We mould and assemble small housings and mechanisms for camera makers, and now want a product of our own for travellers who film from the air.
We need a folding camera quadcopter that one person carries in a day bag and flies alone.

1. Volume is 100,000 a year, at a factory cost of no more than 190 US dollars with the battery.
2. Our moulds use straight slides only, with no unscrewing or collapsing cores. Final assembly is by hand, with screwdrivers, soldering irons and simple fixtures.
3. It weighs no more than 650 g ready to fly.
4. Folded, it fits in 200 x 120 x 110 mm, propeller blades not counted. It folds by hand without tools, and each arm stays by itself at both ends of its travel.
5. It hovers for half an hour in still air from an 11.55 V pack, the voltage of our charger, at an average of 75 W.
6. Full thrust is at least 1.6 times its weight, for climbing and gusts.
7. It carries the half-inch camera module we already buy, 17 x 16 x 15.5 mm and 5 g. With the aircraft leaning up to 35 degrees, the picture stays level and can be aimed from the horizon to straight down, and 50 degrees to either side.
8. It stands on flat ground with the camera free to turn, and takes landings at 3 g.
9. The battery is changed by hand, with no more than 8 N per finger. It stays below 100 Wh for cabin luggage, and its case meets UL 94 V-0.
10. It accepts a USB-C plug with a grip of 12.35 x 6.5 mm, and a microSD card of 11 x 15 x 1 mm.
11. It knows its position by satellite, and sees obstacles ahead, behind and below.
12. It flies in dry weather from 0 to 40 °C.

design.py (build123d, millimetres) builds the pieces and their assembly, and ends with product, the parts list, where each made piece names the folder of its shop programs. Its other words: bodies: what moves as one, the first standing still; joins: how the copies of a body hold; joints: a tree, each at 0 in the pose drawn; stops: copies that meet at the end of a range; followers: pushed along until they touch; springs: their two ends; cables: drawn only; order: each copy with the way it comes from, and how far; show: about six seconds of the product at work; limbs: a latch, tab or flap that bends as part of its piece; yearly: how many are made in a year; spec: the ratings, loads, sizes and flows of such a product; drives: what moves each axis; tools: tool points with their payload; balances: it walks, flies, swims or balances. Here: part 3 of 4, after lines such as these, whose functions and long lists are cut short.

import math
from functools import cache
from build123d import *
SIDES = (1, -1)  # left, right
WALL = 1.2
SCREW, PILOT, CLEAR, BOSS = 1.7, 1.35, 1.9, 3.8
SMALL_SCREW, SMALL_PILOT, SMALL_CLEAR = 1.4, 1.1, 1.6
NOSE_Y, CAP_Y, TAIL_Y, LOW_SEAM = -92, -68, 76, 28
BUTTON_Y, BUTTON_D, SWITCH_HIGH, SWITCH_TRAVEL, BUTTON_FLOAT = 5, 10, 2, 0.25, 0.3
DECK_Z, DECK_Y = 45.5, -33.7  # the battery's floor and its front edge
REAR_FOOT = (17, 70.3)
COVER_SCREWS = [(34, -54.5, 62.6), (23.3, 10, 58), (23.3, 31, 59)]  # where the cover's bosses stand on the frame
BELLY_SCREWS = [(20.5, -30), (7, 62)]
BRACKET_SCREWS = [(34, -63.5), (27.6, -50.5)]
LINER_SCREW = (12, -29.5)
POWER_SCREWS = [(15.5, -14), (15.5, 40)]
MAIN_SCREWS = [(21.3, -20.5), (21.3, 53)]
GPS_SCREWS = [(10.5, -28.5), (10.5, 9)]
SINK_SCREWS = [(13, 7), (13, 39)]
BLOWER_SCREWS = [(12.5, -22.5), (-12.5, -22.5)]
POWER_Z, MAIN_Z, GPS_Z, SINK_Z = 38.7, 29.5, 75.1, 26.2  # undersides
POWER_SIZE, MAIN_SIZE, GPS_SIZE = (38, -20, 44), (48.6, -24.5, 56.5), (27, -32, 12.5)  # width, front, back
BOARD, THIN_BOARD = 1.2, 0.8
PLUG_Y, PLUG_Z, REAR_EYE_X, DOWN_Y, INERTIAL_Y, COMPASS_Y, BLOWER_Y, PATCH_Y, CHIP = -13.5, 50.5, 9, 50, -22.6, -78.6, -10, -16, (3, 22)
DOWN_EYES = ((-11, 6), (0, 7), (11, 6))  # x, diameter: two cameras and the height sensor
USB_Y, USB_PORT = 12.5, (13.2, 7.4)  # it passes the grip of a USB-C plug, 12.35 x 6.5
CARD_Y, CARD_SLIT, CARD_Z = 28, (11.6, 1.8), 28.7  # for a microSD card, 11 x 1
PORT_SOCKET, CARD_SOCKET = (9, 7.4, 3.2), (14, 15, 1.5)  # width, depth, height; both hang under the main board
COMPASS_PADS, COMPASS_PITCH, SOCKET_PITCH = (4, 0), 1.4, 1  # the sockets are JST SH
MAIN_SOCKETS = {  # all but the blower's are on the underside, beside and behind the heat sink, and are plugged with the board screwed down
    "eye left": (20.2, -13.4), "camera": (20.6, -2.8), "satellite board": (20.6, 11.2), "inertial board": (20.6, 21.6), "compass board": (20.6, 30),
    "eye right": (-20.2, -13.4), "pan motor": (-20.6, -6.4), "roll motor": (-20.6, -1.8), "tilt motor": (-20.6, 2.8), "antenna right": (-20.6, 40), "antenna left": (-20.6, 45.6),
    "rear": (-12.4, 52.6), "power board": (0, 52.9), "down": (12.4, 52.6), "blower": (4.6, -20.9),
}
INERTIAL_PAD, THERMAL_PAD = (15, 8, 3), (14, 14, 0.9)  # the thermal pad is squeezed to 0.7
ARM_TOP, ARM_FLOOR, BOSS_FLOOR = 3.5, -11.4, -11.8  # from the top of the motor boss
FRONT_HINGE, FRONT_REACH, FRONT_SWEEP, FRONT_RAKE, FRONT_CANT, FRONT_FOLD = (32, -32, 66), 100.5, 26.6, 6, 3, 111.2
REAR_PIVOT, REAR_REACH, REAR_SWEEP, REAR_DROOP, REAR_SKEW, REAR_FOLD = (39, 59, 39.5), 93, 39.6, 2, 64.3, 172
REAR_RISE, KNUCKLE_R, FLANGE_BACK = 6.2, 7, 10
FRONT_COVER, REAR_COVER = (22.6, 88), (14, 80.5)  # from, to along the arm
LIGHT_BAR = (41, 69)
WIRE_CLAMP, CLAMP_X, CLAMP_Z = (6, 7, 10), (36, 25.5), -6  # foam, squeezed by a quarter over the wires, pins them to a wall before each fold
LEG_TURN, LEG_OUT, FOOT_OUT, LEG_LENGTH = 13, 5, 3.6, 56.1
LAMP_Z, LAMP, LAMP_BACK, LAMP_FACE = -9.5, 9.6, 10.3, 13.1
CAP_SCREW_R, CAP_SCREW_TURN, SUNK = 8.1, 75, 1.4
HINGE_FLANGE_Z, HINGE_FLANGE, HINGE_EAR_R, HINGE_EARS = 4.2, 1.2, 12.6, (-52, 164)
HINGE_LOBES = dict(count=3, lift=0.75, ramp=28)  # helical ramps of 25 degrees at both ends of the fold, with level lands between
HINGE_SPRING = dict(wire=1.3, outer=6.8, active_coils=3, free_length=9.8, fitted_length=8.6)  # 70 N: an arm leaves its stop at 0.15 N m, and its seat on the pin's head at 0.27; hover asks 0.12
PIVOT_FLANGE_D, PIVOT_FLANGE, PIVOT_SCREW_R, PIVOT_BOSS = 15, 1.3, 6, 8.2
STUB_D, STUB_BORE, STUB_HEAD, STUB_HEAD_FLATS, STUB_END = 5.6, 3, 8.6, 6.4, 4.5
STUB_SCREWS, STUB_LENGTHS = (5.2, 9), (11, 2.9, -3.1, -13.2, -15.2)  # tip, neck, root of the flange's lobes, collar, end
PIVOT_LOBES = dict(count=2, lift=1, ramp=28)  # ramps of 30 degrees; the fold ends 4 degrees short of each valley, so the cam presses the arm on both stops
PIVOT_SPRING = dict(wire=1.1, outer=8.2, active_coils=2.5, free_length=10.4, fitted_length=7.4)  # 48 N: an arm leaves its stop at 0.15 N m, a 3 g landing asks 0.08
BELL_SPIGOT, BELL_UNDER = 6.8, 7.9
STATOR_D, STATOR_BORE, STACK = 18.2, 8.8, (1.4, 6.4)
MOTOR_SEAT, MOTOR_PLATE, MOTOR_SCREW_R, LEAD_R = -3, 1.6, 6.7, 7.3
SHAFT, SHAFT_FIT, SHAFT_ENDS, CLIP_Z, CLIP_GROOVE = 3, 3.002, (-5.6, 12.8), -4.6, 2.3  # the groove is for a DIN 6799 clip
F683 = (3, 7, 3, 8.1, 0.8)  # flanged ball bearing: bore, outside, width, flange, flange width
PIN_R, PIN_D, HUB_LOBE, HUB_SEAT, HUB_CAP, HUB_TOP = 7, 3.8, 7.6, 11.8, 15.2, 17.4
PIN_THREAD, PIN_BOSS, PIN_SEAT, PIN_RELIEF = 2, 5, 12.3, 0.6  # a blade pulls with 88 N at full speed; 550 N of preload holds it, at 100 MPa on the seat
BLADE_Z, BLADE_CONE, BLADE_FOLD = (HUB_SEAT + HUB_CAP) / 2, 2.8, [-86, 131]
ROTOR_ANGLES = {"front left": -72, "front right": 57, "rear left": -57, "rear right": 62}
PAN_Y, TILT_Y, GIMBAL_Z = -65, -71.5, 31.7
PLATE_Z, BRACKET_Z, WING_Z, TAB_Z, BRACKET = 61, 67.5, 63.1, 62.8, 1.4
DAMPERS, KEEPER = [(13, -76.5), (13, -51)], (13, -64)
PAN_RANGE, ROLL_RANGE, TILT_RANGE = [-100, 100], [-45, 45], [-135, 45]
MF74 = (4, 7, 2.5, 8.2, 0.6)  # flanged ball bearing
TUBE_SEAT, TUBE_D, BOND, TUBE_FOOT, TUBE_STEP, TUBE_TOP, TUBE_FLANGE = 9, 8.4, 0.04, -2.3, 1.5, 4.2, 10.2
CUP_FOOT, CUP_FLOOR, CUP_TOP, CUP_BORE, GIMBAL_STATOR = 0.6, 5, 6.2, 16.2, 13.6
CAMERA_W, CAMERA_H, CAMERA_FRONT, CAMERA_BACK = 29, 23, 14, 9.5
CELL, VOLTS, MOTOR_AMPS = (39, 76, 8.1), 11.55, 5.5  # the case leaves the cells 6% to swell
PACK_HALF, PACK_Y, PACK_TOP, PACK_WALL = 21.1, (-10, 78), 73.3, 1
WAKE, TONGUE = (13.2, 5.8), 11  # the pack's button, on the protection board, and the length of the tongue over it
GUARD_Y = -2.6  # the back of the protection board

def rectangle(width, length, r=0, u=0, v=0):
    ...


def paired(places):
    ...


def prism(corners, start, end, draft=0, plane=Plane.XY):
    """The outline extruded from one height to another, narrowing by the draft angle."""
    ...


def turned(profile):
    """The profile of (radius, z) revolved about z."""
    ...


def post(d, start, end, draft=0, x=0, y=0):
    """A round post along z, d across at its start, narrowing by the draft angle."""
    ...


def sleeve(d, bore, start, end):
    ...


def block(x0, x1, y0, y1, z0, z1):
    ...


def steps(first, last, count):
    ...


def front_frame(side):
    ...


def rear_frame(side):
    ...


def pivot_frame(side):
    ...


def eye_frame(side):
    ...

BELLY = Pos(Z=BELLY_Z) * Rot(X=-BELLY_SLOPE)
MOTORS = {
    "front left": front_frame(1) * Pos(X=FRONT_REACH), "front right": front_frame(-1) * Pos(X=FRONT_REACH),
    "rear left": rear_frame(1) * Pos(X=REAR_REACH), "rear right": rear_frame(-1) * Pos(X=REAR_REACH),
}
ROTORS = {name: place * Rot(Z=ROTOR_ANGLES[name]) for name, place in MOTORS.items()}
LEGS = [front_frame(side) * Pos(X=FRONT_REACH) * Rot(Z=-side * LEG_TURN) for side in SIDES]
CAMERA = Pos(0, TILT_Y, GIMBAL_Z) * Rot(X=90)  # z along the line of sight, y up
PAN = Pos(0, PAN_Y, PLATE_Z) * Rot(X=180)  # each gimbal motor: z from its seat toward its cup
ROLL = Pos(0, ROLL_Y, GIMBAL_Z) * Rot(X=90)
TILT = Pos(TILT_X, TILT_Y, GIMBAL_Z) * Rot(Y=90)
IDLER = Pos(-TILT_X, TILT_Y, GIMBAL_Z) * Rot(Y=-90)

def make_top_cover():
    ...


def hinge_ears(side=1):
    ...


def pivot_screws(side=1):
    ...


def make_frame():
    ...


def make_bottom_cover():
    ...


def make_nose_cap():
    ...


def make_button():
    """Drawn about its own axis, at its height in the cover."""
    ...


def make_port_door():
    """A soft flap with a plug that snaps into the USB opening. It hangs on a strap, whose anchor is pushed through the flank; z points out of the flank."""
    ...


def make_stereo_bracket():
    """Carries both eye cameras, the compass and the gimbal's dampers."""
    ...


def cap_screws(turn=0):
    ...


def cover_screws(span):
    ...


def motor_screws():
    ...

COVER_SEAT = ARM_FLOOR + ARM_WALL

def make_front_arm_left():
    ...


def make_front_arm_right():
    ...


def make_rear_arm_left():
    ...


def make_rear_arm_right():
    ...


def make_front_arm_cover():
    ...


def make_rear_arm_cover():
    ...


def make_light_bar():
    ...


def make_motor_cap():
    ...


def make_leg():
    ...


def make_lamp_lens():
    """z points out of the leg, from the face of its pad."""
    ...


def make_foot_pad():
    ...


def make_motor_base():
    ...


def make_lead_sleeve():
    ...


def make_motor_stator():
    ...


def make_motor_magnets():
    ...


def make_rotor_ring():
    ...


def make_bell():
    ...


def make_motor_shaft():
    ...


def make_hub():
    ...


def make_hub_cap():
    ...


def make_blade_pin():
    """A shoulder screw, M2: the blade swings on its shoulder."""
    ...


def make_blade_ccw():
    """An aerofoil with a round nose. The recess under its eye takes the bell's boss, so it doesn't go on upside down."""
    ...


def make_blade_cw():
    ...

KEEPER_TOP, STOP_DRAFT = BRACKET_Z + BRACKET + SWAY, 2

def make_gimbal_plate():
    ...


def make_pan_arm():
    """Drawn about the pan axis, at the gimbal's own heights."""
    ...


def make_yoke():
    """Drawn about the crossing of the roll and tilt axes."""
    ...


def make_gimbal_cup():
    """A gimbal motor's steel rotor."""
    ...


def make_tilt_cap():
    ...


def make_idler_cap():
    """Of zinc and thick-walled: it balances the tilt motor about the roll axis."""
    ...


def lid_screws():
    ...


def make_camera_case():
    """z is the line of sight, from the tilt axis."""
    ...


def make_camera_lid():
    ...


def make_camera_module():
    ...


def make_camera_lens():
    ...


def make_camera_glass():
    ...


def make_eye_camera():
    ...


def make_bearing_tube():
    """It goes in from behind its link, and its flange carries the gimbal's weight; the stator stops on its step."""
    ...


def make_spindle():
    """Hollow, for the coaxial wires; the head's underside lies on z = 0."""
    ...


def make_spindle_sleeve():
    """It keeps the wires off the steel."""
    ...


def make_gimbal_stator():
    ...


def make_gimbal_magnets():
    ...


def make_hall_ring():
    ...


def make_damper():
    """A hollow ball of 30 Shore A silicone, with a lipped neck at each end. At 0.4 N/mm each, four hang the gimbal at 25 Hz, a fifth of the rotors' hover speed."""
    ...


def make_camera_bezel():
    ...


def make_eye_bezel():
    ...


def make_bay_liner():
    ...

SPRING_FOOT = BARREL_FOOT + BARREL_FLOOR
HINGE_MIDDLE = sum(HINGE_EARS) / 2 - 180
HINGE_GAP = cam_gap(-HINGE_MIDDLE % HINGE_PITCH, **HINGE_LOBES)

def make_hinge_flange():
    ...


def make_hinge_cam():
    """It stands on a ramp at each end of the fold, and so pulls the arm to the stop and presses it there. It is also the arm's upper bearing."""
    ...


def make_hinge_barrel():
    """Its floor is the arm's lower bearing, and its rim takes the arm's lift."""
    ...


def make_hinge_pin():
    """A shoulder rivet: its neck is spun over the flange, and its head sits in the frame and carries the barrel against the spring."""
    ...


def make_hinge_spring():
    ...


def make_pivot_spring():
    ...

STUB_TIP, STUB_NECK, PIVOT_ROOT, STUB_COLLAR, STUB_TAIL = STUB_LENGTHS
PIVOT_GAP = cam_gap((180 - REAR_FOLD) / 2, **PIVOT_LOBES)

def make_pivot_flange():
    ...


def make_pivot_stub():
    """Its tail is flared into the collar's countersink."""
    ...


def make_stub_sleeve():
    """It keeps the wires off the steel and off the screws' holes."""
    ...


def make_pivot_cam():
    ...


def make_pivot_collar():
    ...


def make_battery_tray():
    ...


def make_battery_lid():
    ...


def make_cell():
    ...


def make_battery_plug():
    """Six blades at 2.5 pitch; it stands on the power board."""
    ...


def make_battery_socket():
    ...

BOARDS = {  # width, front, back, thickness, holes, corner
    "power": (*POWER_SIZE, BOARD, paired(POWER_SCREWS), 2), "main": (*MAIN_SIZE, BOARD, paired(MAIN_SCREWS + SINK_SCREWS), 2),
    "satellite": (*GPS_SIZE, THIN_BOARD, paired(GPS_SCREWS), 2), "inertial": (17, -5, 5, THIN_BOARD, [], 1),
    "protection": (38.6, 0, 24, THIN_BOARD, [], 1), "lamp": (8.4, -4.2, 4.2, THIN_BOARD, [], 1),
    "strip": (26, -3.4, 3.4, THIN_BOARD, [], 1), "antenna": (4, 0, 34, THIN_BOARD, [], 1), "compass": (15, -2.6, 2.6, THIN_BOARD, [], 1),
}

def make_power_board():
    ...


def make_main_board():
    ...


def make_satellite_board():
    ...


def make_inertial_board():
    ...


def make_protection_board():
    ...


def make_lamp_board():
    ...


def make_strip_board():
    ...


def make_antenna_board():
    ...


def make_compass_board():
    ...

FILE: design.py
def pad(width, length, thickness, r=1):
    with BuildPart() as part:
        with BuildSketch():
            RectangleRounded(width, length, r)
        extrude(amount=thickness)
    return part.part


def make_inertial_pad():
    return pad(*INERTIAL_PAD)


def make_wire_clamp():
    return pad(*WIRE_CLAMP)


def make_processor():
    return pad(14, 14, 1.2, 0.3)


def make_thermal_pad():
    return pad(*THERMAL_PAD)


def make_patch_antenna():
    return pad(18, 18, 4, 2)


def make_power_switch():
    return pad(5.2, 5.2, 1.6, 0.5) - post(2.06, 1 - SWITCH_TRAVEL, SWITCH_HIGH)


def make_switch_plunger():
    return post(2, 1, SWITCH_HIGH)


def make_port_socket():
    """For a USB-C plug, with its mouth at the main board's edge."""
    (wide, deep, high), mouth = PORT_SOCKET, -MAIN_SIZE[0] / 2
    z = MAIN_Z - high / 2
    room = prism(rectangle(wide - 0.6, high - 0.6, 1, USB_Y, z), mouth - 0.1, mouth + 6.5, plane=Plane.YZ)
    with BuildPart() as socket:
        add(prism(rectangle(wide, high, 1.3, USB_Y, z), mouth, mouth + deep, plane=Plane.YZ))
        add(room - prism(rectangle(6.7, 0.7, 0, USB_Y, z), mouth + 0.6, mouth + 7, plane=Plane.YZ), mode=Mode.SUBTRACT)
    return socket.part


def make_card_socket():
    """For a microSD card; it reaches in between the main board and the heat sink."""
    (wide, deep, high), mouth = CARD_SOCKET, -MAIN_SIZE[0] / 2
    with BuildPart() as socket:
        add(block(mouth, mouth + deep, CARD_Y - wide / 2, CARD_Y + wide / 2, MAIN_Z - high, MAIN_Z))
        add(block(mouth - 1, mouth + deep - 0.4, CARD_Y - 5.6, CARD_Y + 5.6, CARD_Z - 0.55, CARD_Z + 0.55), mode=Mode.SUBTRACT)
    return socket.part


def make_heat_sink():
    top = SINK_Z + BRACKET
    with BuildPart() as sink:
        add(prism(rectangle(32, 68, 3, 0, 8.5), SINK_Z, top, 3))
        add([prism(rectangle(1.7, 34, 0.6, x, 24.5), SINK_Z, SINK_Z - 6.4, 2) for x in steps(-8.75, 8.75, 5)])
        for x, y in paired(SINK_SCREWS):
            add([post(4.4, top, MAIN_Z, 3, x, y), post(4.4, SINK_Z, SINK_Z - 2.6, 3, x, y)])
            add(post(1.6, SINK_Z - 3, MAIN_Z, 0, x, y), mode=Mode.SUBTRACT)  # M1.6
        for x, y in BLOWER_SCREWS:
            add(post(4, top, top + 1.2, 3, x, y))
            add(post(1.6, SINK_Z, MAIN_Z, 0, x, y), mode=Mode.SUBTRACT)  # M1.6
    return sink.part


def make_blower():
    """It draws from below and blows aft, along the fins."""
    with BuildPart() as blower:
        with BuildSketch(Plane.XY.offset(SINK_Z)):
            with Locations((0, BLOWER_Y)):
                Circle(14)
                Rectangle(24, 14.5, align=(Align.CENTER, Align.MIN))
        extrude(amount=-5)
        with BuildSketch(Plane.XY.offset(SINK_Z)):
            with Locations(*[Pos(x * 0.84, BLOWER_Y + (y - BLOWER_Y) * 0.84) * Rot(Z=math.degrees(math.atan2(y - BLOWER_Y, x))) for x, y in BLOWER_SCREWS]):
                SlotCenterToCenter(5.6, 4.4)
            with Locations(*BLOWER_SCREWS):
                Circle(0.9, mode=Mode.SUBTRACT)
        extrude(amount=-1.4)
        with BuildSketch(Plane.XY.offset(SINK_Z - 5)):
            with Locations((0, BLOWER_Y)):
                Circle(10)
                Circle(5.5, mode=Mode.SUBTRACT)
                with PolarLocations(7.7, 17):
                    Rectangle(5, 0.5, rotation=30, mode=Mode.SUBTRACT)
        extrude(amount=4, mode=Mode.SUBTRACT)
        add(block(-11, 11, BLOWER_Y + 9, BLOWER_Y + 15, SINK_Z - 4.2, SINK_Z - 0.8), mode=Mode.SUBTRACT)
    return blower.part


def make_down_sensor():
    """It lies on the inside of the belly."""
    with BuildPart() as sensor:
        add(prism(rectangle(32, 10, 1.5), 0, 5))
        add([post(d, -1, 0, 0, x) for x, d in DOWN_EYES])
    return sensor.part


def make_rear_sensor():
    """z points aft, from the inside of the tail."""
    with BuildPart() as sensor:
        add(prism(rectangle(27, 8, 1.5), -5.3, -0.3))
        add([post(6.15, -0.3, 1.2, 0, side * REAR_EYE_X) for side in SIDES])
    return sensor.part


# ---------------------------------------------------------------- standard parts

def pan_screw(d, length, head, high):
    with BuildPart() as screw:
        Cylinder(head / 2, high, align=(Align.CENTER, Align.CENTER, Align.MIN))
        fillet(screw.edges().group_by(Axis.Z)[-1], high * 0.45)
        with Locations((0, 0, high)):
            Box(head * 0.55, head * 0.14, high, mode=Mode.SUBTRACT)
            Box(head * 0.14, head * 0.55, high, mode=Mode.SUBTRACT)
        Cylinder(d / 2, length, align=(Align.CENTER, Align.CENTER, Align.MAX))
        chamfer(screw.edges().group_by(Axis.Z)[0], d * 0.15)
    return screw.part


def make_motor_screw():
    with BuildPart() as screw:
        add([post(3.8, 0, 2), post(2, -4, 0)])
        with BuildSketch(Plane.XY.offset(2)):
            RegularPolygon(0.75, 6, major_radius=False)
        extrude(amount=-1.1, mode=Mode.SUBTRACT)
    return screw.part


def make_shaft_clip():
    with BuildPart() as clip:
        with BuildSketch():
            Circle(3)
            Circle(1.15, mode=Mode.SUBTRACT)
            Polygon((0, -0.97), (3, -1.3), (3, 1.3), (0, 0.97), align=None, mode=Mode.SUBTRACT)
        extrude(amount=0.6)
    return clip.part


def make_shim():
    return sleeve(4.3, SHAFT + 0.05, 0, 0.2)


def make_gimbal_shim():
    return sleeve(5, MF74[0] + 0.05, 0, 0.2)


def make_keeper_washer():
    return sleeve(8, CLEAR, 0, 0.5)


def inner_ring(sizes):
    """Of a flanged ball bearing: the flange's seat lies on z = 0, the body below it."""
    bore, outside, width, _, lip = sizes
    return sleeve(bore + (outside - bore) * 0.34, bore, lip - width, lip)


def outer_ring(sizes):
    bore, outside, width, flange, lip = sizes
    r, gap = (bore + (outside - bore) * 0.68) / 2, (bore + (outside - bore) * 0.34) / 2 + 0.03
    return turned([(r, lip - width), (outside / 2, lip - width), (outside / 2, 0), (flange / 2, 0), (flange / 2, lip), (r, lip), (r, lip - 0.25), (gap, lip - 0.25), (gap, lip - width + 0.25), (r, lip - width + 0.25)])


# ---------------------------------------------------------------- assembly

UP = Rot(X=180)  # turns a screw to point up
FRONT, REAR = [front_frame(side) for side in SIDES], [rear_frame(side) for side in SIDES]
PIVOTS = [pivot_frame(side) for side in SIDES]
ROTOR_BEARINGS = [place * seat for place in MOTORS.values() for seat in (Pos(Z=STACK[1]), Pos(Z=MOTOR_SEAT) * UP)]
GIMBAL_MOTORS = [PAN, ROLL, TILT]
GIMBAL_BEARINGS = [place * seat for place in GIMBAL_MOTORS for seat in (Pos(Z=TUBE_TOP), Pos(Z=TUBE_FOOT) * UP)] + [IDLER * Pos(Z=TUBE_TOP)]  # the idler has one, bonded where it comes to lie
SPINDLES = [*[place * Pos(Z=TUBE_FOOT - MF74[4]) * UP for place in (PAN, ROLL)], TILT * Pos(Z=CUP_TOP), IDLER * Pos(Z=TUBE_TOP + MF74[4])]
WIRED = (0, 1, 3)  # the spindles that wires pass
PINS = {name: [place * Rot(Z=turn) * Pos(X=PIN_R) for turn in (0, 180)] for name, place in ROTORS.items()}
# Diagonal rotors turn the same way, so the front right propeller mirrors the front left one
COUNTERCLOCKWISE, CLOCKWISE = ("front right", "rear left"), ("front left", "rear right")
CLAMPS = [arm * Pos(x, WIRE_CLAMP[2] / 2, CLAMP_Z) * Rot(X=90) for arms, x in zip((FRONT, REAR), CLAMP_X) for arm in arms]
CAPS = [*LEGS, MOTORS["rear left"], MOTORS["rear right"]]
ANTENNA = Pos(LEG_OUT - 4.58, 0, -17) * Rot(Y=-1.06) * Rot(Y=90) * Rot(Z=-90)  # on the leg's inner wall

if __name__ == "__main__":
    screw_14x45, screw_14x5 = pan_screw(SMALL_SCREW, 4.5, 2.7, 1.16), pan_screw(SMALL_SCREW, 5, 2.7, 1.16)
    screw_17x45, screw_17x5, screw_17x6 = (pan_screw(SCREW, length, 3.2, 1.4) for length in (4.5, 5, 6))
    screw_m16x3, screw_m16x4, screw_m16x5 = (pan_screw(1.6, length, 3.2, 1.3) for length in (3, 4, 5))

    def each(piece, places):
        return [piece.moved(place) for place in places]

    assembly = Compound(children=[
        Location() * make_frame(),  # Frame-1
        Location() * make_top_cover(),  # Top cover-1
        Location() * make_bottom_cover(),  # Bottom cover-1
        Location() * make_nose_cap(),  # Nose cap-1
        Location() * make_bay_liner(),  # Bay liner-1
        Pos(Y=BUTTON_Y) * make_button(),  # Button-1
        Pos(-26.5, 0, LOW_SEAM) * Rot(Y=-90) * make_port_door(),  # Port door-1
        Location() * make_stereo_bracket(),  # Stereo bracket-1
        *each(make_eye_camera(), map(eye_frame, SIDES)),  # Eye camera
        *each(make_eye_bezel(), map(eye_frame, SIDES)),  # Eye bezel
        *each(make_foot_pad(), [*[leg * Pos(FOOT_OUT, 0, -LEG_LENGTH) for leg in LEGS], *[Pos(x, y) for x, y in paired([REAR_FOOT])]]),  # Foot pad
        *each(screw_14x5, [Pos(x, y, z - 1.4) * UP for x, y, z in paired(COVER_SCREWS)]),  # Cover screw
        *each(screw_17x6, [Pos(x, y, LOW_SEAM - 1.4) * UP for x, y in paired(BELLY_SCREWS)]),  # Belly screw
        *each(screw_17x6, [Pos(x, y, seat + BRACKET) for (x, y), seat in zip(paired(BRACKET_SCREWS), (TAB_Z, TAB_Z, WING_Z, WING_Z))]),  # Bracket screw
        *each(screw_17x5, [Pos(x, y, DECK_Z + WALL) for x, y in paired([LINER_SCREW])]),  # Liner screw
        Pos(Z=POWER_Z + BOARD) * Rot(Y=180) * make_power_board(),  # Power board-1
        Pos(0, PLUG_Y, POWER_Z + BOARD) * make_battery_plug(),  # Battery plug-1
        Pos(Z=MAIN_Z) * make_main_board(),  # Main board-1
        *each(screw_17x5, [*[Pos(x, y, POWER_Z) * UP for x, y in paired(POWER_SCREWS)], *[Pos(x, y, MAIN_Z) * UP for x, y in paired(MAIN_SCREWS)]]),  # Board screw
        Pos(*CHIP, MAIN_Z) * UP * make_processor(),  # Processor-1
        Location() * make_port_socket(),  # Port socket-1
        Location() * make_card_socket(),  # Card socket-1
        Pos(*CHIP, SINK_Z + BRACKET) * make_thermal_pad(),  # Thermal pad-1
        Location() * make_heat_sink(),  # Heat sink-1
        *each(screw_m16x5, [Pos(x, y, MAIN_Z + BOARD) for x, y in paired(SINK_SCREWS)]),  # Sink screw

        Location() * make_blower(),  # Blower-1
        *each(screw_m16x4, [Pos(x, y, SINK_Z - 1.4) * UP for x, y in BLOWER_SCREWS]),  # Blower screw
        Pos(Z=GPS_Z) * make_satellite_board(),  # Satellite board-1
        Pos(0, PATCH_Y, GPS_Z + THIN_BOARD) * make_patch_antenna(),  # Patch antenna-1
        Pos(0, BUTTON_Y, GPS_Z + THIN_BOARD) * make_power_switch(),  # Power switch-1
        Pos(0, BUTTON_Y, GPS_Z + THIN_BOARD) * make_switch_plunger(),  # Switch plunger-1
        *each(screw_17x45, [Pos(x, y, GPS_Z) * UP for x, y in paired(GPS_SCREWS)]),  # Satellite screw
        Pos(0, INERTIAL_Y, DECK_Z) * make_inertial_pad(),  # Inertial pad-1
        Pos(0, INERTIAL_Y, DECK_Z + 3) * Rot(Z=180) * make_inertial_board(),  # Inertial board-1
        Pos(0, COMPASS_Y, BRACKET_Z + BRACKET) * make_compass_board(),  # Compass board-1
        BELLY * Pos(0, DOWN_Y + 0.1, WALL) * make_down_sensor(),  # Down sensor-1
        Pos(0, TAIL_Y - 1.9, LOW_SEAM) * Rot(X=-90) * make_rear_sensor(),  # Rear sensor-1
        Location() * make_battery_tray(),  # Battery tray-1
        Location() * make_battery_lid(),  # Battery lid-1
        *each(make_cell(), [Pos(0, CELL[1] / 2, DECK_Z + PACK_WALL + k * CELL[2]) for k in range(3)]),  # Cell
        Pos(0, GUARD_Y, DECK_Z + PACK_WALL) * Rot(X=90) * make_protection_board(),  # Protection board-1
        Location() * make_battery_socket(),  # Battery socket-1
        FRONT[0] * make_front_arm_left(),  # Front arm left-1
        FRONT[1] * make_front_arm_right(),  # Front arm right-1
        REAR[0] * make_rear_arm_left(),  # Rear arm left-1
        REAR[1] * make_rear_arm_right(),  # Rear arm right-1
        *each(make_front_arm_cover(), FRONT),  # Front arm cover
        *each(make_rear_arm_cover(), REAR),  # Rear arm cover
        *each(make_wire_clamp(), CLAMPS),  # Wire clamp
        *each(screw_14x5, [arm * Pos(x, y, COVER_SEAT + SUNK - 1.1) * UP for arms, span in ((FRONT, FRONT_COVER), (REAR, REAR_COVER)) for arm in arms for x, y in cover_screws(span)]),  # Arm screw
        *each(make_leg(), LEGS),  # Leg
        *each(make_motor_cap(), CAPS[2:]),  # Motor cap
        *each(screw_14x5, [cap * Pos(x, y, BOSS_FLOOR + SUNK - 1.1) * UP for cap in CAPS for x, y in cap_screws()]),  # Cap screw
        *each(make_lamp_lens(), [leg * Pos(LAMP_FACE, 0, LAMP_Z) * Rot(Y=90) for leg in LEGS]),  # Lamp lens
        *each(make_lamp_board(), [leg * Pos(LAMP_BACK - THIN_BOARD, 0, LAMP_Z) * Rot(Y=90) for leg in LEGS]),  # Lamp board
        *each(make_antenna_board(), [leg * ANTENNA for leg in LEGS]),  # Antenna board
        *each(make_light_bar(), REAR),  # Light bar
        *each(make_strip_board(), [arm * Pos(sum(LIGHT_BAR) / 2, 0, COVER_SEAT + 0.3 + THIN_BOARD) * UP for arm in REAR]),  # Strip board
        *each(make_hinge_flange(), [arm * Rot(Z=side * HINGE_MIDDLE) for arm, side in zip(FRONT, SIDES)]),  # Hinge flange
        *each(make_hinge_pin(), FRONT),  # Hinge pin
        *each(make_hinge_barrel(), FRONT),  # Hinge barrel
        *each(make_hinge_cam(), FRONT),  # Hinge cam
        *each(make_hinge_spring(), [arm * Pos(Z=SPRING_FOOT) for arm in FRONT]),  # Hinge spring
        *each(screw_17x5, [ear * Pos(Z=HINGE_FLANGE) for side in SIDES for ear in hinge_ears(side)]),  # Hinge screw
        *each(make_pivot_flange(), [pivot * Rot(Z=-side * REAR_FOLD / 2) for pivot, side in zip(PIVOTS, SIDES)]),  # Pivot flange
        *each(make_pivot_stub(), PIVOTS),  # Pivot stub
        *each(make_stub_sleeve(), PIVOTS),  # Stub sleeve
        *each(make_pivot_cam(), PIVOTS),  # Pivot cam
        *each(make_pivot_spring(), [pivot * Pos(Z=STUB_COLLAR) for pivot in PIVOTS]),  # Pivot spring
        *each(make_pivot_collar(), PIVOTS),  # Pivot collar
        *each(screw_14x45, [place * Pos(Z=PIVOT_FLANGE) for side in SIDES for place in pivot_screws(side)]),  # Pivot screw
        *each(screw_m16x3, [pivot * Pos(KNUCKLE_R - 1.4, 0, z) * Rot(Y=90) for pivot in PIVOTS for z in STUB_SCREWS]),  # Stub screw
        *each(make_motor_base(), MOTORS.values()),  # Motor base
        *each(make_motor_stator(), MOTORS.values()),  # Motor stator
        *each(make_lead_sleeve(), [place * Pos(X=-LEAD_R) for place in MOTORS.values()]),  # Lead sleeve
        *each(make_motor_screw(), [place * Pos(x, y, MOTOR_SEAT - MOTOR_PLATE) * UP for place in MOTORS.values() for x, y in motor_screws()]),  # Motor screw
        *each(outer_ring(F683), ROTOR_BEARINGS),  # Motor bearing outer ring
        *each(inner_ring(F683), ROTOR_BEARINGS),  # Motor bearing inner ring
        *each(make_bell(), ROTORS.values()),  # Bell
        *each(make_rotor_ring(), ROTORS.values()),  # Rotor ring
        *each(make_motor_magnets(), ROTORS.values()),  # Motor magnets
        *each(make_motor_shaft(), ROTORS.values()),  # Motor shaft
        *each(make_shim(), [place * Pos(Z=CLIP_Z + 0.6) for place in ROTORS.values()]),  # Shim
        *each(make_shaft_clip(), [place * Pos(Z=CLIP_Z) for place in ROTORS.values()]),  # Shaft clip
        *each(make_hub(), ROTORS.values()),  # Hub
        *each(make_hub_cap(), ROTORS.values()),  # Hub cap
        *each(make_blade_pin(), [pin for pins in PINS.values() for pin in pins]),  # Blade pin
        *each(make_blade_ccw(), [pin * Pos(Z=BLADE_Z) for name in COUNTERCLOCKWISE for pin in PINS[name]]),  # Blade ccw
        *each(make_blade_cw(), [pin * Pos(Z=BLADE_Z) for name in CLOCKWISE for pin in PINS[name]]),  # Blade cw
        *each(make_damper(), [Pos(x, y) for x, y in paired(DAMPERS)]),  # Damper
        Location() * make_gimbal_plate(),  # Gimbal plate-1
        *each(make_keeper_washer(), [Pos(x, y, KEEPER_TOP) for x, y in paired([KEEPER])]),  # Keeper washer
        *each(screw_17x5, [Pos(x, y, KEEPER_TOP + 0.5) for x, y in paired([KEEPER])]),  # Keeper screw
        Pos(Y=PAN_Y) * make_pan_arm(),  # Pan arm-1
        Pos(0, TILT_Y, GIMBAL_Z) * make_yoke(),  # Yoke-1
        *each(make_bearing_tube(), [*GIMBAL_MOTORS, IDLER]),  # Bearing tube
        *each(outer_ring(MF74), GIMBAL_BEARINGS),  # Gimbal bearing outer ring
        *each(inner_ring(MF74), GIMBAL_BEARINGS),  # Gimbal bearing inner ring
        *each(make_gimbal_shim(), [place * Pos(Z=TUBE_TOP + MF74[4]) for place in GIMBAL_MOTORS]),  # Gimbal shim
        *each(make_spindle(), SPINDLES),  # Spindle
        *each(make_spindle_sleeve(), [SPINDLES[k] for k in WIRED]),  # Spindle sleeve
        *each(make_gimbal_stator(), GIMBAL_MOTORS),  # Gimbal stator
        *each(make_hall_ring(), GIMBAL_MOTORS),  # Hall ring
        *each(make_gimbal_cup(), GIMBAL_MOTORS),  # Gimbal cup
        *each(make_gimbal_magnets(), GIMBAL_MOTORS),  # Gimbal magnets
        TILT * Pos(Z=CUP_TOP) * make_tilt_cap(),  # Tilt cap-1
        IDLER * make_idler_cap(),  # Idler cap-1
        CAMERA * make_camera_case(),  # Camera case-1
        CAMERA * make_camera_lid(),  # Camera lid-1
        *each(screw_m16x4, [CAMERA * Pos(x, y, -CAMERA_BACK - WALL) * UP for x, y in lid_screws()]),  # Lid screw
        CAMERA * make_camera_module(),  # Camera module-1
        CAMERA * Pos(Z=CAMERA_FRONT - 1.55) * make_camera_lens(),  # Camera lens-1
        CAMERA * make_camera_glass(),  # Camera glass-1
        CAMERA * make_camera_bezel(),  # Camera bezel-1
    ])


# ---------------------------------------------------------------- product

def at(place, x=0, y=0, z=0):
    return [round(v, 4) for v in (place * Pos(x, y, z)).position]


def way(place, x=0, y=0, z=1):
    return [round(v, 6) for v in (place * Pos(x, y, z)).position - place.position]


def copies(name, k, count=1):
    """The k-th set of count copies of a piece, k from 0."""
    return [f"{name}-{k * count + i + 1}" for i in range(count)]


def put(names, direction, travel=20):
    return {"put": names if isinstance(names, list) else [names], "from": direction, "travel": travel}


def made(name, material, finish, **more):
    return {name: {"folder": name.lower().replace(" ", "_"), "material": material, "finish": finish, **more}}


def bought(name, what, material, finish, grams, **more):
    return {name: {"bought": what, "material": material, "finish": finish, "grams": grams, **more}}


def thread(start, end, d=1.6, male=False):
    return {"male": male, "d": d, "pitch": {1.6: 0.35, 2: 0.4}[d], "from": list(start), "to": list(end)}


GREY, ARM_GREY, BLACK, BLADE_GREY, BLUE = "#c6c7c9 plastic", "#b4b5b8 plastic", "black plastic", "#4a4b4e plastic", "#22b4f0 plastic"
ROTOR_MOTOR = "frameless brushless outrunner motor 1805, wound stator and magnet ring, 12 slots, 14 poles, 1400 KV, 11.55 V, 3 A continuous, 5.5 A peak"
GIMBAL_MOTOR = "frameless brushless gimbal motor 1402, wound stator and magnet ring, 9 slots, 12 poles, 11.55 V, 0.4 A"
SWITCH = "tactile switch 5.2 x 5.2 x 2, surface mount, 3.5 N"
STEEL, CAST = "case-hardening steel 16MnCr5", "aluminium A380"
ARMS = [name.replace(" ", " arm ") for name in MOTORS]
BLADES = {name: copies("Blade ccw", COUNTERCLOCKWISE.index(name), 2) if name in COUNTERCLOCKWISE else copies("Blade cw", CLOCKWISE.index(name), 2) for name in MOTORS}
X, Y, Z, LESS_X, LESS_Y, LESS_Z = [1, 0, 0], [0, 1, 0], [0, 0, 1], [-1, 0, 0], [0, -1, 0], [0, 0, -1]

pieces = {
    **made("Frame", "PC-ABS", GREY), **made("Top cover", "PC-ABS", GREY), **made("Bottom cover", "PC-ABS", GREY), **made("Nose cap", "PC-ABS", GREY),
    **made("Bay liner", "PC-ABS", BLACK), **made("Button", "PC-ABS", GREY), **made("Port door", "TPU", GREY), **made("Eye bezel", "PC-ABS", BLACK),
    **made("Stereo bracket", CAST, "aluminium"),
    **made("Foot pad", "rubber EPDM", "dark grey rubber"), **made("Inertial pad", "foam", "black foam"), **made("Thermal pad", "silicone", "blue rubber"),
    **made("Heat sink", CAST, "aluminium", threads=[*[thread((x, y, MAIN_Z), (x, y, SINK_Z - 2.6)) for x, y in paired(SINK_SCREWS)], *[thread((x, y, SINK_Z), (x, y, SINK_Z + BRACKET + 1.2)) for x, y in BLOWER_SCREWS]]),
    **{key: value for name in BOARDS for key, value in made(name.capitalize() + " board", "FR4", "green plastic").items()},
    **made("Battery tray", "PC-ABS V0", GREY), **made("Battery lid", "PC-ABS V0", GREY),
    **{key: value for name in (*ARMS, "front arm cover", "rear arm cover", "motor cap") for key, value in made(name.capitalize(), "PA6-GF30", ARM_GREY).items()},
    **made("Leg", "PC-ABS", ARM_GREY), **made("Lamp lens", "PC", BLUE), **made("Light bar", "PC", BLUE),
    **made("Hinge flange", STEEL, "blackened steel"), **made("Hinge cam", STEEL, "blackened steel"), **made("Hinge barrel", "stainless steel 316", "stainless steel"),
    **made("Hinge pin", "stainless steel 304", "stainless steel", set=True), **made("Hinge spring", "spring steel", "steel"),
    **made("Pivot flange", STEEL, "blackened steel"), **made("Pivot cam", STEEL, "blackened steel"), **made("Pivot spring", "spring steel", "steel"),
    **made("Pivot stub", "stainless steel 304", "blackened steel", set=True, threads=[thread((STUB_HEAD / 2, 0, z), (STUB_BORE / 2, 0, z)) for z in STUB_SCREWS]),  # ductile, since its end is flared
    **made("Pivot collar", "sintered stainless steel", "stainless steel"),
    **made("Motor base", CAST, "black paint", threads=[thread((x, y, MOTOR_SEAT), (x, y, -0.4), 2) for x, y in motor_screws()]),
    **made("Bell", CAST, "aluminium", threads=[thread((side * PIN_R, 0, PIN_SEAT - PIN_RELIEF), (side * PIN_R, 0, BELL_UNDER), PIN_THREAD) for side in SIDES]),
    **made("Rotor ring", "mild steel S235", "nickel"), **made("Motor shaft", "stainless steel 420", "stainless steel"),
    **made("Hub", "PA6-GF30", BLACK), **made("Hub cap", "PA6-GF30", BLACK), **made("Blade ccw", "PA6-GF30", BLADE_GREY), **made("Blade cw", "PA6-GF30", BLADE_GREY),
    **made("Blade pin", "stainless steel 304", "stainless steel", threads=[thread((0, 0, PIN_SEAT - 0.4), (0, 0, BELL_UNDER), PIN_THREAD, male=True)]),
    **made("Damper", "silicone", "black rubber"), **made("Gimbal plate", "PC", BLACK), **made("Pan arm", CAST, "black paint"), **made("Yoke", CAST, "black paint"),
    **made("Bearing tube", "aluminium 6061-T6", "aluminium"), **made("Spindle", "stainless steel 420", "stainless steel"), **made("Gimbal cup", "mild steel S235", "blackened steel"),
    **made("Tilt cap", "PC-ABS", BLACK), **made("Idler cap", "zinc", "black paint"), **made("Camera lid", "PC-ABS", BLACK), **made("Camera bezel", "aluminium 5052-H32", "aluminium"),
    **made("Camera case", CAST, "black paint", threads=[thread((x, y, -CAMERA_BACK), (x, y, -CAMERA_BACK + 3.6)) for x, y in lid_screws()]),
    **bought("Motor stator", ROTOR_MOTOR, "copper on silicon steel", "copper", 8.5), **bought("Motor magnets", ROTOR_MOTOR, "neodymium", BLACK, 2.1),
    **bought("Gimbal stator", GIMBAL_MOTOR, "copper on silicon steel", "copper", 1.6), **bought("Gimbal magnets", GIMBAL_MOTOR, "neodymium", "nickel", 0.9),
    **bought("Hall ring", "angle encoder: two linear Hall sensors on a flexible circuit, 3.3 V; its 7-way tail, 2.4 wide, also carries the phases", "polyimide", "#b8741a plastic", 0.1),
    **{key: value for part, grams in (("outer", 0.25), ("inner", 0.12)) for key, value in (
        bought(f"Motor bearing {part} ring", "flanged ball bearing F683ZZ, 3 x 7 x 3", "bearing steel 100Cr6", "steel", 1.4 * grams)
        | bought(f"Gimbal bearing {part} ring", "flanged ball bearing MF74ZZ, 4 x 7 x 2.5", "bearing steel 100Cr6", "steel", grams)).items()},
    **bought("Shim", "shim washer 3 x 4.3 x 0.2", "brass", "brass", 0.01), **bought("Gimbal shim", "shim washer 4 x 5 x 0.2", "brass", "brass", 0.01),
    **bought("Keeper washer", "wide washer 1.9 x 8 x 0.5", "PA6", BLACK, 0.03), **bought("Stub sleeve", "polyimide sleeve 2.95 x 2.7, cut to 26.5", "polyimide", "#b8741a plastic", 0.04),
    **bought("Eye camera", "camera module 7 x 7, VGA global shutter, 3.3 V 0.15 W", "plastic and glass", BLACK, 0.7),
    **bought("Camera module", "camera module, half-inch sensor, 48 MP, 84 degrees, f/2.8, with inertial sensor, 3.3 V 0.8 W", "plastic and glass", BLACK, 5),
    **bought("Camera lens", "coated glass front lens, 9 mm", "glass", "#2f6f68 plastic", 0.1), **bought("Camera glass", "cover glass 21.7 x 13.7 x 0.8", "glass", "clear", 0.6),
    **bought("Down sensor", "stereo camera module with infrared height sensor, 3.3 V 0.4 W", "plastic and glass", BLACK, 3),
    **bought("Rear sensor", "stereo camera module, 18 mm base, 3.3 V 0.3 W", "plastic and glass", BLACK, 2),
    **bought("Blower", "centrifugal blower fan 28 x 5, 12 V 0.6 W", "PBT", BLACK, 4.5), **bought("Processor", "video processor chip with its DRAM and core regulators in the package, BGA 14 x 14, 2.4 W", "plastic", BLACK, 0.6),
    **bought("Patch antenna", "ceramic GNSS patch antenna 18 x 18 x 4", "ceramic", "#d8b89a plastic", 6), **bought("Power switch", SWITCH, "plastic", BLACK, 0.1), **bought("Switch plunger", SWITCH, "plastic", BLACK, 0.01),
    **bought("Spindle sleeve", "polyimide sleeve 3.15 x 3, cut to 12", "polyimide", "#b8741a plastic", 0.01), **made("Wire clamp", "foam", "black foam"),
    **bought("Lead sleeve", "silicone sleeve 3 x 2.2, cut to 2.6", "silicone", "black rubber", 0.01),
    **bought("Cell", "lithium polymer pouch cell 813976, 3.85 V, 3500 mAh, 10 C", "lithium polymer", "aluminium", 58),
    **bought("Battery plug", "blade battery connector, plug, 6 blades at 2.5 mm, 30 A", "nylon and brass", BLACK, 2.5),
    **bought("Battery socket", "blade battery connector, socket, 6 blades at 2.5 mm, 30 A", "nylon and brass", BLACK, 1.5),
    **bought("Port socket", "USB-C socket 9 x 7.4 x 3.2, surface mount", "nylon and steel", "steel", 0.5),
    **bought("Card socket", "microSD card socket 14 x 15 x 1.5, push-push, surface mount", "nylon and steel", "steel", 0.6),
    # The machine screws and blade pins carry a threadlocking patch, which isn't drawn
    **{name + " screw": {"bought": size, "finish": "blackened steel"} for size, names in {
        "TAPPING 1.4x4.5": ["Pivot"], "TAPPING 1.4x5": ["Cover", "Arm", "Cap"], "TAPPING 1.7x4.5": ["Satellite"], "TAPPING 1.7x5": ["Liner", "Board", "Hinge", "Keeper"], "TAPPING 1.7x6": ["Belly", "Bracket"],
        "ISO7045 M1.6x3": ["Stub"], "ISO7045 M1.6x4": ["Blower", "Lid"], "ISO7045 M1.6x5": ["Sink"], "ISO4762 M2x4": ["Motor"]}.items() for name in names},
    "Shaft clip": {"bought": "DIN6799 2.3"},
}

# The gimbal's plate floats on its dampers and the inertial board on its foam; both count as part of the frame
bodies, joins, joints, drives, stops, followers, springs, order, propellers = {"frame": ["Frame-1"]}, [], [], [], [], [], [], [], []


def cam_travel(gap, lift):
    return [round(lift - gap, 2), round(2 * lift - gap + 0.05, 2)]


def aligned(name):
    """The turn that lays a propeller along its arm."""
    return {name + " rotor": -ROTOR_ANGLES[name]}


for k, (name, motor) in enumerate(MOTORS.items()):  # rotors, and the arms that carry them
    n, arm, up, down = k + 1, ARMS[k], way(motor), way(motor, z=-1)
    outer, inner = copies("Motor bearing outer ring", k, 2), copies("Motor bearing inner ring", k, 2)
    bodies[arm] = [arm.capitalize() + "-1", f"Motor base-{n}", f"Motor stator-{n}", f"Lead sleeve-{n}", f"Wire clamp-{n}", *outer, *copies("Motor screw", k, 3), *copies("Arm screw", k, 2), *copies("Cap screw", k, 2)]
    bodies[name + " rotor"] = [*[f"{part}-{n}" for part in ("Bell", "Rotor ring", "Motor magnets", "Motor shaft", "Shim", "Shaft clip", "Hub", "Hub cap")], *inner, *copies("Blade pin", k, 2)]
    joins += [*[[f"{part}-{n}", f"Motor base-{n}", "glue"] for part in ("Motor stator", "Lead sleeve")], [f"Motor magnets-{n}", f"Rotor ring-{n}", "glue"], [f"Rotor ring-{n}", f"Bell-{n}", "glue"], [f"Motor shaft-{n}", f"Bell-{n}", "press"],
              *[[ring, f"Motor base-{n}", "glue"] for ring in outer], *[[ring, f"Motor shaft-{n}", "press"] for ring in inner], [f"Shaft clip-{n}", f"Motor shaft-{n}", "snap"]]
    joints.append({"name": name + " rotor", "type": "hinge", "on": arm, "moves": name + " rotor", "at": at(motor, z=3), "axis": up})
    drives.append({"joint": name + " rotor", "by": [f"Motor stator-{n}", f"Motor magnets-{n}"], "rated": 0.02, "peak": 0.035, "speed": 66000, "brake": False})
    for i, (pin, blade) in enumerate(zip(PINS[name], BLADES[name])):
        bodies[f"{name} blade {i + 1}"] = [blade]
        joints.append({"name": f"{name} blade {i + 1}", "type": "hinge", "on": name + " rotor", "moves": f"{name} blade {i + 1}", "at": at(pin, z=BLADE_Z), "axis": up if name in COUNTERCLOCKWISE else down,
                       "range": BLADE_FOLD, "holds_by": "load"})  # a blade swings free, and its own pull holds it out
    order += [
        {"group": name + " bell", "steps": [{"put": [f"Bell-{n}"]}, put(f"Rotor ring-{n}", down), put(f"Motor magnets-{n}", down), put(f"Motor shaft-{n}", down), put([outer[0], inner[0]], down)]},
        {"group": name + " motor", "steps": [{"put": [f"Motor base-{n}"]}, put(f"Lead sleeve-{n}", down), put(f"Motor stator-{n}", up), put(f"@{name} bell", up), put([outer[1], inner[1]], down),
                                             put(f"Shim-{n}", down), put(f"Shaft clip-{n}", way(ROTORS[name], -1, 0, 0))]},
    ]
    fitting = [{"put": [bodies[arm][0]]}, put(f"@{name} motor", up), put(copies("Motor screw", k, 3), down), put(f"Wire clamp-{n}", down)]
    joins.append([f"Wire clamp-{n}", bodies[arm][0], "glue"])
    if k < 2:
        leg, out = f"Leg-{n}", way(LEGS[k], 1, 0, 0)
        bodies[arm] += [leg, *[f"{part}-{n}" for part in ("Front arm cover", "Lamp lens", "Lamp board", "Antenna board", "Foot pad", "Hinge barrel")]]
        joins += [[f"{part}-{n}", leg, "glue"] for part in ("Lamp lens", "Lamp board", "Antenna board", "Foot pad")]
        order.append({"group": name + " leg", "steps": [{"put": [leg]}, put(f"Antenna board-{n}", way(LEGS[k] * ANTENNA, 0, -1, 0), 50), {"put": [f"Lamp board-{n}"], "path": [way(LEGS[k], -2, 0, 0), way(LEGS[k], z=20)]},
                                                        put(f"Lamp lens-{n}", out), put(f"Foot pad-{n}", down)]})
        fitting += [put(f"Front arm cover-{n}", down), put(f"@{name} leg", down)]
    else:
        m = k - 1
        bodies[arm] += [f"{part}-{m}" for part in ("Rear arm cover", "Motor cap", "Light bar", "Strip board", "Pivot stub", "Pivot collar", "Stub sleeve")] + copies("Stub screw", k - 2, 2)
        joins += [[f"Light bar-{m}", f"Rear arm cover-{m}", "glue"], [f"Strip board-{m}", f"Light bar-{m}", "glue"]]
        order.append({"group": name + " cover", "steps": [{"put": [f"Rear arm cover-{m}"]}, put(f"Light bar-{m}", down), put(f"Strip board-{m}", up)]})
        fitting += [put(f"@{name} cover", down), put(f"Motor cap-{m}", down)]
    order.append({"group": arm, "steps": [*fitting, put(copies("Arm screw", k, 2) + copies("Cap screw", k, 2), down)]})
    propellers += [put(f"Hub-{n}", up), put(BLADES[name], up), put(f"Hub cap-{n}", up), put(copies("Blade pin", k, 2), up)]

folds = []
for k, (side, hand) in enumerate(zip(SIDES, ("left", "right"))):  # the folds; the rear arms fold first
    n, hinge, pivot, front, rear = k + 1, FRONT[k], PIVOTS[k], f"front arm {hand}", f"rear arm {hand}"
    bodies[f"hinge cam {hand}"], bodies[f"pivot cam {hand}"] = [f"Hinge cam-{n}"], [f"Pivot cam-{n}"]
    bodies[front].append(f"Hinge spring-{n}")
    bodies[rear].append(f"Pivot spring-{n}")
    joins += [[f"Hinge pin-{n}", f"Hinge flange-{n}", "stake"], [f"Hinge barrel-{n}", front.capitalize() + "-1", "glue"], [f"Pivot stub-{n}", f"Pivot collar-{n}", "stake"], [f"Stub sleeve-{n}", f"Pivot stub-{n}", "glue"]]
    joints += [
        {"name": f"front fold {hand}", "type": "hinge", "on": "frame", "moves": front, "at": at(hinge, z=-3), "axis": way(hinge, z=side), "range": [0, FRONT_FOLD], "holds_by": [f"Hinge cam-{n}", f"Hinge flange-{n}"],
         "after": {**aligned(f"front {hand}"), **aligned(f"rear {hand}"), f"rear fold {hand}": REAR_FOLD}, "lifted": True},
        {"name": f"rear fold {hand}", "type": "hinge", "on": "frame", "moves": rear, "at": at(pivot), "axis": way(pivot, z=-side), "range": [0, REAR_FOLD], "holds_by": [f"Pivot cam-{n}", f"Pivot flange-{n}"],
         "after": aligned(f"rear {hand}"), "lifted": True},
        {"name": f"hinge cam {hand}", "type": "slide", "on": front, "moves": f"hinge cam {hand}", "at": at(hinge, z=2), "axis": way(hinge, z=-1), "range": cam_travel(HINGE_GAP, HINGE_LOBES["lift"])},
        {"name": f"pivot cam {hand}", "type": "slide", "on": rear, "moves": f"pivot cam {hand}", "at": at(pivot, z=-5), "axis": way(pivot, z=-1), "range": cam_travel(PIVOT_GAP, PIVOT_LOBES["lift"])},
    ]
    stops += [{"joint": f"front fold {hand}", "at": end, "between": [front.capitalize() + "-1", "Frame-1"]} for end in (0, FRONT_FOLD)]
    stops += [{"joint": f"rear fold {hand}", "at": end, "between": [f"Pivot stub-{n}", f"Pivot flange-{n}"]} for end in (0, REAR_FOLD)]
    followers += [{"joint": f"{kind.lower()} cam {hand}", "between": [f"{kind} cam-{n}", f"{kind} flange-{n}"], "toward": -1} for kind in ("Hinge", "Pivot")]
    springs += [{"copy": f"Hinge spring-{n}", "from": [front, at(hinge, z=SPRING_FOOT)], "to": [f"hinge cam {hand}", at(hinge, z=SPRING_FOOT + HINGE_SPRING["fitted_length"])]},
                {"copy": f"Pivot spring-{n}", "from": [rear, at(pivot, z=STUB_COLLAR)], "to": [f"pivot cam {hand}", at(pivot, z=STUB_COLLAR + PIVOT_SPRING["fitted_length"])]}]
    order += [
        {"group": f"hinge {hand}", "steps": [{"put": [f"Hinge pin-{n}"]}, *[put(f"Hinge {part}-{n}", way(hinge)) for part in ("barrel", "spring", "cam", "flange")]]},
        {"group": f"pivot {hand}", "steps": [{"put": [f"Pivot stub-{n}"]}, *[put(f"Pivot {part}-{n}", way(pivot, z=-1), 25) for part in ("flange", "cam", "spring", "collar")], put(f"Stub sleeve-{n}", way(pivot), 30)]},
    ]
    folds += [put(f"@pivot {hand}", way(pivot), 35), put(copies("Pivot screw", k, 3), way(pivot)), put("@" + rear, way(pivot), 30), put(copies("Stub screw", k, 2), way(pivot, 1, 0, 0)),
              put("@" + front, way(hinge), 80), put(f"@hinge {hand}", way(hinge), 30), put(copies("Hinge screw", k, 2), way(hinge))]

LINKS = ["frame", "pan arm", "yoke", "camera"]
bodies["pan arm"], bodies["yoke"] = ["Pan arm-1"], ["Yoke-1", "Idler cap-1"]
bodies["camera"] = [*[f"Camera {part}-1" for part in ("case", "lid", "module", "lens", "glass", "bezel")], *copies("Lid screw", 0, 2), "Tilt cap-1"]
seats = []
for k, (place, fixed, moving) in enumerate(((PAN, 0, 1), (ROLL, 1, 2), (TILT, 2, 3), (IDLER, 2, 3))):  # the gimbal's three motors and its idler
    n, up, down, link, driven = k + 1, way(place), way(place, z=-1), ("Gimbal plate-1", "Pan arm-1", "Yoke-1")[fixed], bodies[LINKS[moving]][0]
    outer, inner = (copies(f"Gimbal bearing {part} ring", k, 2)[:1 if place is IDLER else 2] for part in ("outer", "inner"))
    bodies[LINKS[fixed]] += [f"Bearing tube-{n}", *outer]
    bodies[LINKS[moving]] += [f"Spindle-{n}", *inner]
    joins += [[f"Bearing tube-{n}", link, "glue"], [f"Spindle-{n}", driven, "press"], *[[ring, f"Bearing tube-{n}", "press"] for ring in outer], *[[ring, f"Spindle-{n}", "glue"] for ring in inner]]
    order.append({"group": f"tube {n}", "steps": [{"put": [f"Bearing tube-{n}"]}, *[put(list(rings), side) for rings, side in zip(zip(outer, inner), (up, down))]]})
    seats.append([put(f"@tube {n}", down, 12)])
    if k in WIRED:
        liner = f"Spindle sleeve-{WIRED.index(k) + 1}"
        bodies[LINKS[moving]].append(liner)
        joins.append([liner, f"Spindle-{n}", "glue"])
        order.append({"group": f"spindle {n}", "steps": [{"put": [f"Spindle-{n}"]}, put(liner, way(SPINDLES[k]))]})
    if place is not IDLER:
        bodies[LINKS[fixed]] += [f"Gimbal stator-{n}", f"Hall ring-{n}"]
        bodies[LINKS[moving]] += [f"Gimbal cup-{n}", f"Gimbal magnets-{n}", f"Gimbal shim-{n}"]
        joins += [[f"Gimbal stator-{n}", f"Bearing tube-{n}", "glue"], [f"Hall ring-{n}", link, "glue"], [f"Gimbal magnets-{n}", f"Gimbal cup-{n}", "glue"], [f"Spindle-{n}", f"Gimbal cup-{n}", "press"]]
        order.append({"group": f"cup {n}", "steps": [{"put": [f"Gimbal cup-{n}"]}, put(f"Gimbal magnets-{n}", down)]})
        seats[k] += [put(f"Hall ring-{n}", up), put(f"Gimbal stator-{n}", up), put(f"Gimbal shim-{n}", up), put(f"@cup {n}", up)]
for k, (name, place, axis, span) in enumerate((("pan", PAN, Z, PAN_RANGE), ("roll", ROLL, Y, ROLL_RANGE), ("tilt", TILT, LESS_X, TILT_RANGE))):
    joints.append({"name": name, "type": "hinge", "on": LINKS[k], "moves": LINKS[k + 1], "at": at(place), "axis": axis, "range": span})
    drives.append({"joint": name, "by": [f"Gimbal stator-{k + 1}", f"Gimbal magnets-{k + 1}"], "rated": 0.003, "peak": 0.007, "speed": 100, "brake": False})
    stops += [{"joint": name, "at": end, "between": [bodies[LINKS[k + 1]][0], ("Gimbal plate-1", "Pan arm-1", "Yoke-1")[k]]} for end in span]

bodies["button"] = ["Button-1", "Switch plunger-1"]  # the button can lift off the plunger, so that no tolerance holds the switch down; here they move as one
joints.append({"name": "power button", "type": "slide", "on": "frame", "moves": "button", "at": [0, BUTTON_Y, GPS_Z + THIN_BOARD + SWITCH_HIGH], "axis": LESS_Z, "range": [-BUTTON_FLOAT, SWITCH_TRAVEL], "holds_by": ["Power switch-1", "Switch plunger-1"]})
stops += [{"joint": "power button", "at": -BUTTON_FLOAT, "between": ["Button-1", "Top cover-1"]}, {"joint": "power button", "at": SWITCH_TRAVEL, "between": ["Switch plunger-1", "Power switch-1"]}]

wake_x, wake_z = WAKE[0], DECK_Z + PACK_WALL + WAKE[1]
limbs = [{"name": "wake tongue", "of": "Battery tray-1", "box": [[wake_x - 2.7, PACK_Y[0] - 0.5, wake_z - 2.7], [wake_x + 2.7, PACK_Y[0] + 1.6, wake_z + TONGUE]],
          "at": [wake_x, PACK_Y[0] + 0.6, wake_z + TONGUE], "axis": X, "range": [0, 1.5]}]  # up to the switch's plunger

joins += [
    ["Button-1", "Switch plunger-1", "rests"], ["Tilt cap-1", "Gimbal cup-3", "glue"], ["Idler cap-1", "Yoke-1", "glue"],
    *[[f"Camera {part}-1", "Camera case-1", "glue"] for part in ("module", "glass", "bezel")], ["Camera lens-1", "Camera module-1", "glue"],
    *[[damper, part, "snap"] for damper in copies("Damper", 0, 4) for part in ("Stereo bracket-1", "Gimbal plate-1")],
    *[[f"Eye camera-{n}", "Stereo bracket-1", "glue"] for n in (1, 2)], *[[f"Eye bezel-{n}", "Nose cap-1", "glue"] for n in (1, 2)], *[[f"Foot pad-{n}", "Bottom cover-1", "glue"] for n in (3, 4)],
    ["Down sensor-1", "Bottom cover-1", "glue"], ["Rear sensor-1", "Bottom cover-1", "glue"], ["Port door-1", "Frame-1", "snap"], ["Inertial pad-1", "Frame-1", "glue"], ["Inertial board-1", "Inertial pad-1", "glue"],
    ["Compass board-1", "Stereo bracket-1", "glue"],
    ["Battery plug-1", "Power board-1", "solder"], ["Processor-1", "Main board-1", "solder"], ["Port socket-1", "Main board-1", "solder"], ["Card socket-1", "Main board-1", "solder"], ["Thermal pad-1", "Heat sink-1", "glue"], ["Patch antenna-1", "Satellite board-1", "solder"], ["Power switch-1", "Satellite board-1", "solder"],
    ["Battery socket-1", "Protection board-1", "solder"], ["Cell-1", "Battery tray-1", "glue"], ["Cell-2", "Cell-1", "glue"], ["Cell-3", "Cell-2", "glue"], ["Battery lid-1", "Battery tray-1", "weld"],
    ["Battery tray-1", "Frame-1", "snap"],  # the battery slides out again when both latches are pinched
]
order += [
    {"group": "camera", "steps": [{"put": ["Camera case-1"]}, put("Camera module-1", Y, 30), put("Camera lens-1", LESS_Y), put("Camera bezel-1", LESS_Y), put("Camera glass-1", LESS_Y), put("Camera lid-1", Y), put(copies("Lid screw", 0, 2), Y)]},
    {"group": "pan motor", "steps": [{"put": ["Gimbal plate-1"]}, *seats[0]]},
    {"group": "pan arm", "steps": [{"put": ["Pan arm-1"]}, *seats[1], put("@pan motor", Z), put("@spindle 1", Z)]},
    {"group": "gimbal", "steps": [{"put": ["Yoke-1"]}, *seats[2], *seats[3], put("@pan arm", Y, 60), put("@spindle 2", Y),  # the anvil stands where the camera then goes
                                  put("@camera", LESS_Y, 40), put("Spindle-3", X), put("@spindle 4", LESS_X), put("Tilt cap-1", X), put("Idler cap-1", LESS_X)]},
    {"group": "bracket", "steps": [{"put": ["Stereo bracket-1"]}, put(copies("Damper", 0, 4), LESS_Z), put(copies("Eye camera", 0, 2), Z), put("Compass board-1", Z)]},
    {"group": "satellite", "steps": [{"put": ["Satellite board-1"]}, put(["Power switch-1", "Switch plunger-1"], Z), put("Patch antenna-1", Z)]},
    {"group": "top", "steps": [{"put": ["Top cover-1"]}, put("Button-1", LESS_Z, 30), put("@satellite", LESS_Z, 30), put(copies("Satellite screw", 0, 4), LESS_Z)]},
    {"group": "power", "steps": [{"put": ["Power board-1"]}, put("Battery plug-1", Z)]},
    {"group": "cooler", "steps": [{"put": ["Heat sink-1"]}, put("Thermal pad-1", Z), put("Blower-1", LESS_Z), put(copies("Blower screw", 0, 2), LESS_Z)]},
    {"group": "main", "steps": [{"put": ["Main board-1"]}, put("Processor-1", LESS_Z), put(["Port socket-1", "Card socket-1"], LESS_Z), put("@cooler", LESS_Z), put(copies("Sink screw", 0, 4), Z)]},
    {"group": "belly", "steps": [{"put": ["Bottom cover-1"]}, put("Down sensor-1", Z), put("Rear sensor-1", Z), put(["Foot pad-3", "Foot pad-4"], LESS_Z)]},
    {"group": "protection", "steps": [{"put": ["Protection board-1"]}, put("Battery socket-1", LESS_Y)]},
    {"group": "battery", "steps": [{"put": ["Battery tray-1"]}, *[put(cell, Z, 30) for cell in copies("Cell", 0, 3)], put("@protection", Z, 30), put("Battery lid-1", Z)]},
    {"put": ["Frame-1"]}, *folds,
    {"put": ["Bay liner-1"], "path": [[0, -8, 0], [0, 0, -50]]}, put(copies("Liner screw", 0, 2), Z, 30), put("Inertial pad-1", Z, 30), put("Inertial board-1", Z, 30),
    put("@bracket", Z), put(["Bracket screw-3", "Bracket screw-4"], Z), {"put": ["@gimbal"], "path": [[0, 0, -11], [0, -60, 0]]}, put(copies("Keeper washer", 0, 2), Z), put(copies("Keeper screw", 0, 2), Z),
    put("Nose cap-1", LESS_Y, 35), put(["Bracket screw-1", "Bracket screw-2"], Z),
    *[put(f"Eye bezel-{k + 1}", way(eye_frame(side))) for k, side in enumerate(SIDES)],
    put("@top", Z, 30), put(copies("Cover screw", 0, 6), LESS_Z, 40),
    put("@power", LESS_Z, 40), put(copies("Board screw", 0, 4), LESS_Z), put("@main", LESS_Z), put(copies("Board screw", 1, 4), LESS_Z),
    put("@belly", LESS_Z, 30), put(copies("Belly screw", 0, 4), LESS_Z, 30), put("Port door-1", LESS_X),
    *propellers, put("@battery", Y, 100),
]

# ---------------------------------------------------------------- cables

# VBAT, 11.55 V, 30 A at most: three cells -> tabs -> protection board (30 A fuse and two switches in the plus lead, which cut all drives; shunt, thermistor) -> blade plug -> power board.
#   The pack wakes at its button or when a charger is plugged on, and reports to the flight controller over two blades.
#   Four rotor motors, 2.7 A in hover and 5.5 A peak each, sensorless: a controller, six switches and a shunt with its amplifier each on the power board, three wires through each fold.
#   Four lamps, on a full pack 9 mA each in front and 13 mA behind: a 0.5 A fuse and one switch on the power board, two wires each.
#   The arms' wires pass the power board's ends and are soldered to the face that looks down, with the board screwed in.
#   Main board, 2 A at most, by a 3 A fuse and four of the link's eight wires: blower (50 mA, its own switch, two wires) and three gimbal stages (0.4 A peak each).
# 3.3 V, 2 A: a converter on the main board, which the power button starts and the flight controller holds on.
#   One link wire wakes the regulator of the rotor controllers (35 mA): with the aircraft switched off, no rotor can start.
#   Pan, roll and tilt: a flat tail each, 2.4 x 0.15, for the three phases and the two Hall sensors. Its bare end passes the spindles after the camera's plug, and goes into a flip-lock socket.
#   Camera, 0.8 W: 25 micro coaxial wires in three strands, with a slim plug, through three spindles: four video lanes, control bus, and the inertial sensor's own bus to the gimbal's controller.
#   Eyes, down and rear sensors, 1 W together: a flat tail each, 13 or 21 ways, with video, control bus, clock, reset and frame trigger.
#   Satellite board with the power button, inertial board and compass, 50 mA together: six, four and four wires. Radio, 0.6 W: a coaxial cable to each of two antennas.
# The compass lies in the nose, 75 mm from the battery's terminals. Each lead is drawn up to its socket, without its plug

def cable(d, finish, *corners):
    """Through corners (body, point), each rounded to a little over three diameters."""
    spots = [Vector(*point) for _, point in corners]
    ways = [(q - p).normalized() for p, q in zip(spots, spots[1:])]
    through = [(corners[0][0], spots[0], ways[0])]
    for (body, _), spot, a, b in zip(corners[1:], spots[1:], ways, ways[1:]):
        leg = max(3.1 * d * math.tan(math.radians(a.get_angle(b)) / 2), d / 2)
        through += [(body, spot - a * leg, a), (body, spot + b * leg, b)]
    through.append((corners[-1][0], spots[-1], ways[-1]))
    return {"d": d, "finish": finish, "through": [[body, [round(v, 3) for v in spot], [round(v, 4) for v in heading]] for body, spot, heading in through]}


def lead(count, *corners, upright=(), pitch=SOCKET_PITCH):
    """Thin wires side by side along x, pin 1 to pin 1. They start at the pitch of their pads; over an upright socket, whose pin 1 lies aft, they spread along y."""
    over_socket, spreads = [corners[k] for k in upright], [pitch] + [0.42] * (len(corners) - 1)
    return [cable(0.4, WIRES[k % 4], *[(body, [x, y - SOCKET_PITCH * off, z] if (body, [x, y, z]) in over_socket else [x + spread * off, y, z]) for (body, (x, y, z)), spread in zip(corners, spreads)])
            for k, off in enumerate(steps((1 - count) / 2, (count - 1) / 2, count - 1))]


def on(body, place, *points, side=1):
    """Corners given in a frame of the left side, for either side."""
    return [(body, [side * x, y, z]) for x, y, z in (at(place, *point) for point in points)]


def inside(*points, side=1):
    return on("frame", Location(), *points, side=side)


def onto_pad(x, y, heading):
    """Up at a slant to a pad on the power board's lower face."""
    return inside((x, y - 2.6 * heading, UNDER_POWER), (x, y, POWER_Z))


def into_end(name, dx=0, reach=6, z=MAIN_Z - 1.5):
    """Into the mouth of a socket at the main board's front or back."""
    x, y = MAIN_SOCKETS[name]
    return inside(*[(x + dx, y + math.copysign(out, y), z) for out in (2.4 + reach, 1.2)])


def round_the_front(side, x, z):
    """Down ahead of the main board, and aft under it beside the blower at that height."""
    return inside((x, -27.4, 32.5), (x, -27.4, z), (18, -21, z), side=side)


def into_upright(name, z):
    """Along the main board's left edge, and up into a socket that stands there."""
    x, y = MAIN_SOCKETS[name]
    return [*round_the_front(1, 12.4, z), *inside((18, y - 7, z), (x, y, z), (x, y, MAIN_Z - 0.8))]


def into_flat(name, z, dy=0):
    """Likewise, into a low socket from the heat sink's side."""
    x, y = MAIN_SOCKETS[name]
    side = math.copysign(1, x)
    return [*round_the_front(side, 14.6, z), *inside((17.2, y + dy - 4, z), (17.2, y + dy, MAIN_Z - 0.7), (abs(x) - 0.4, y + dy, MAIN_Z - 0.7), side=side)]
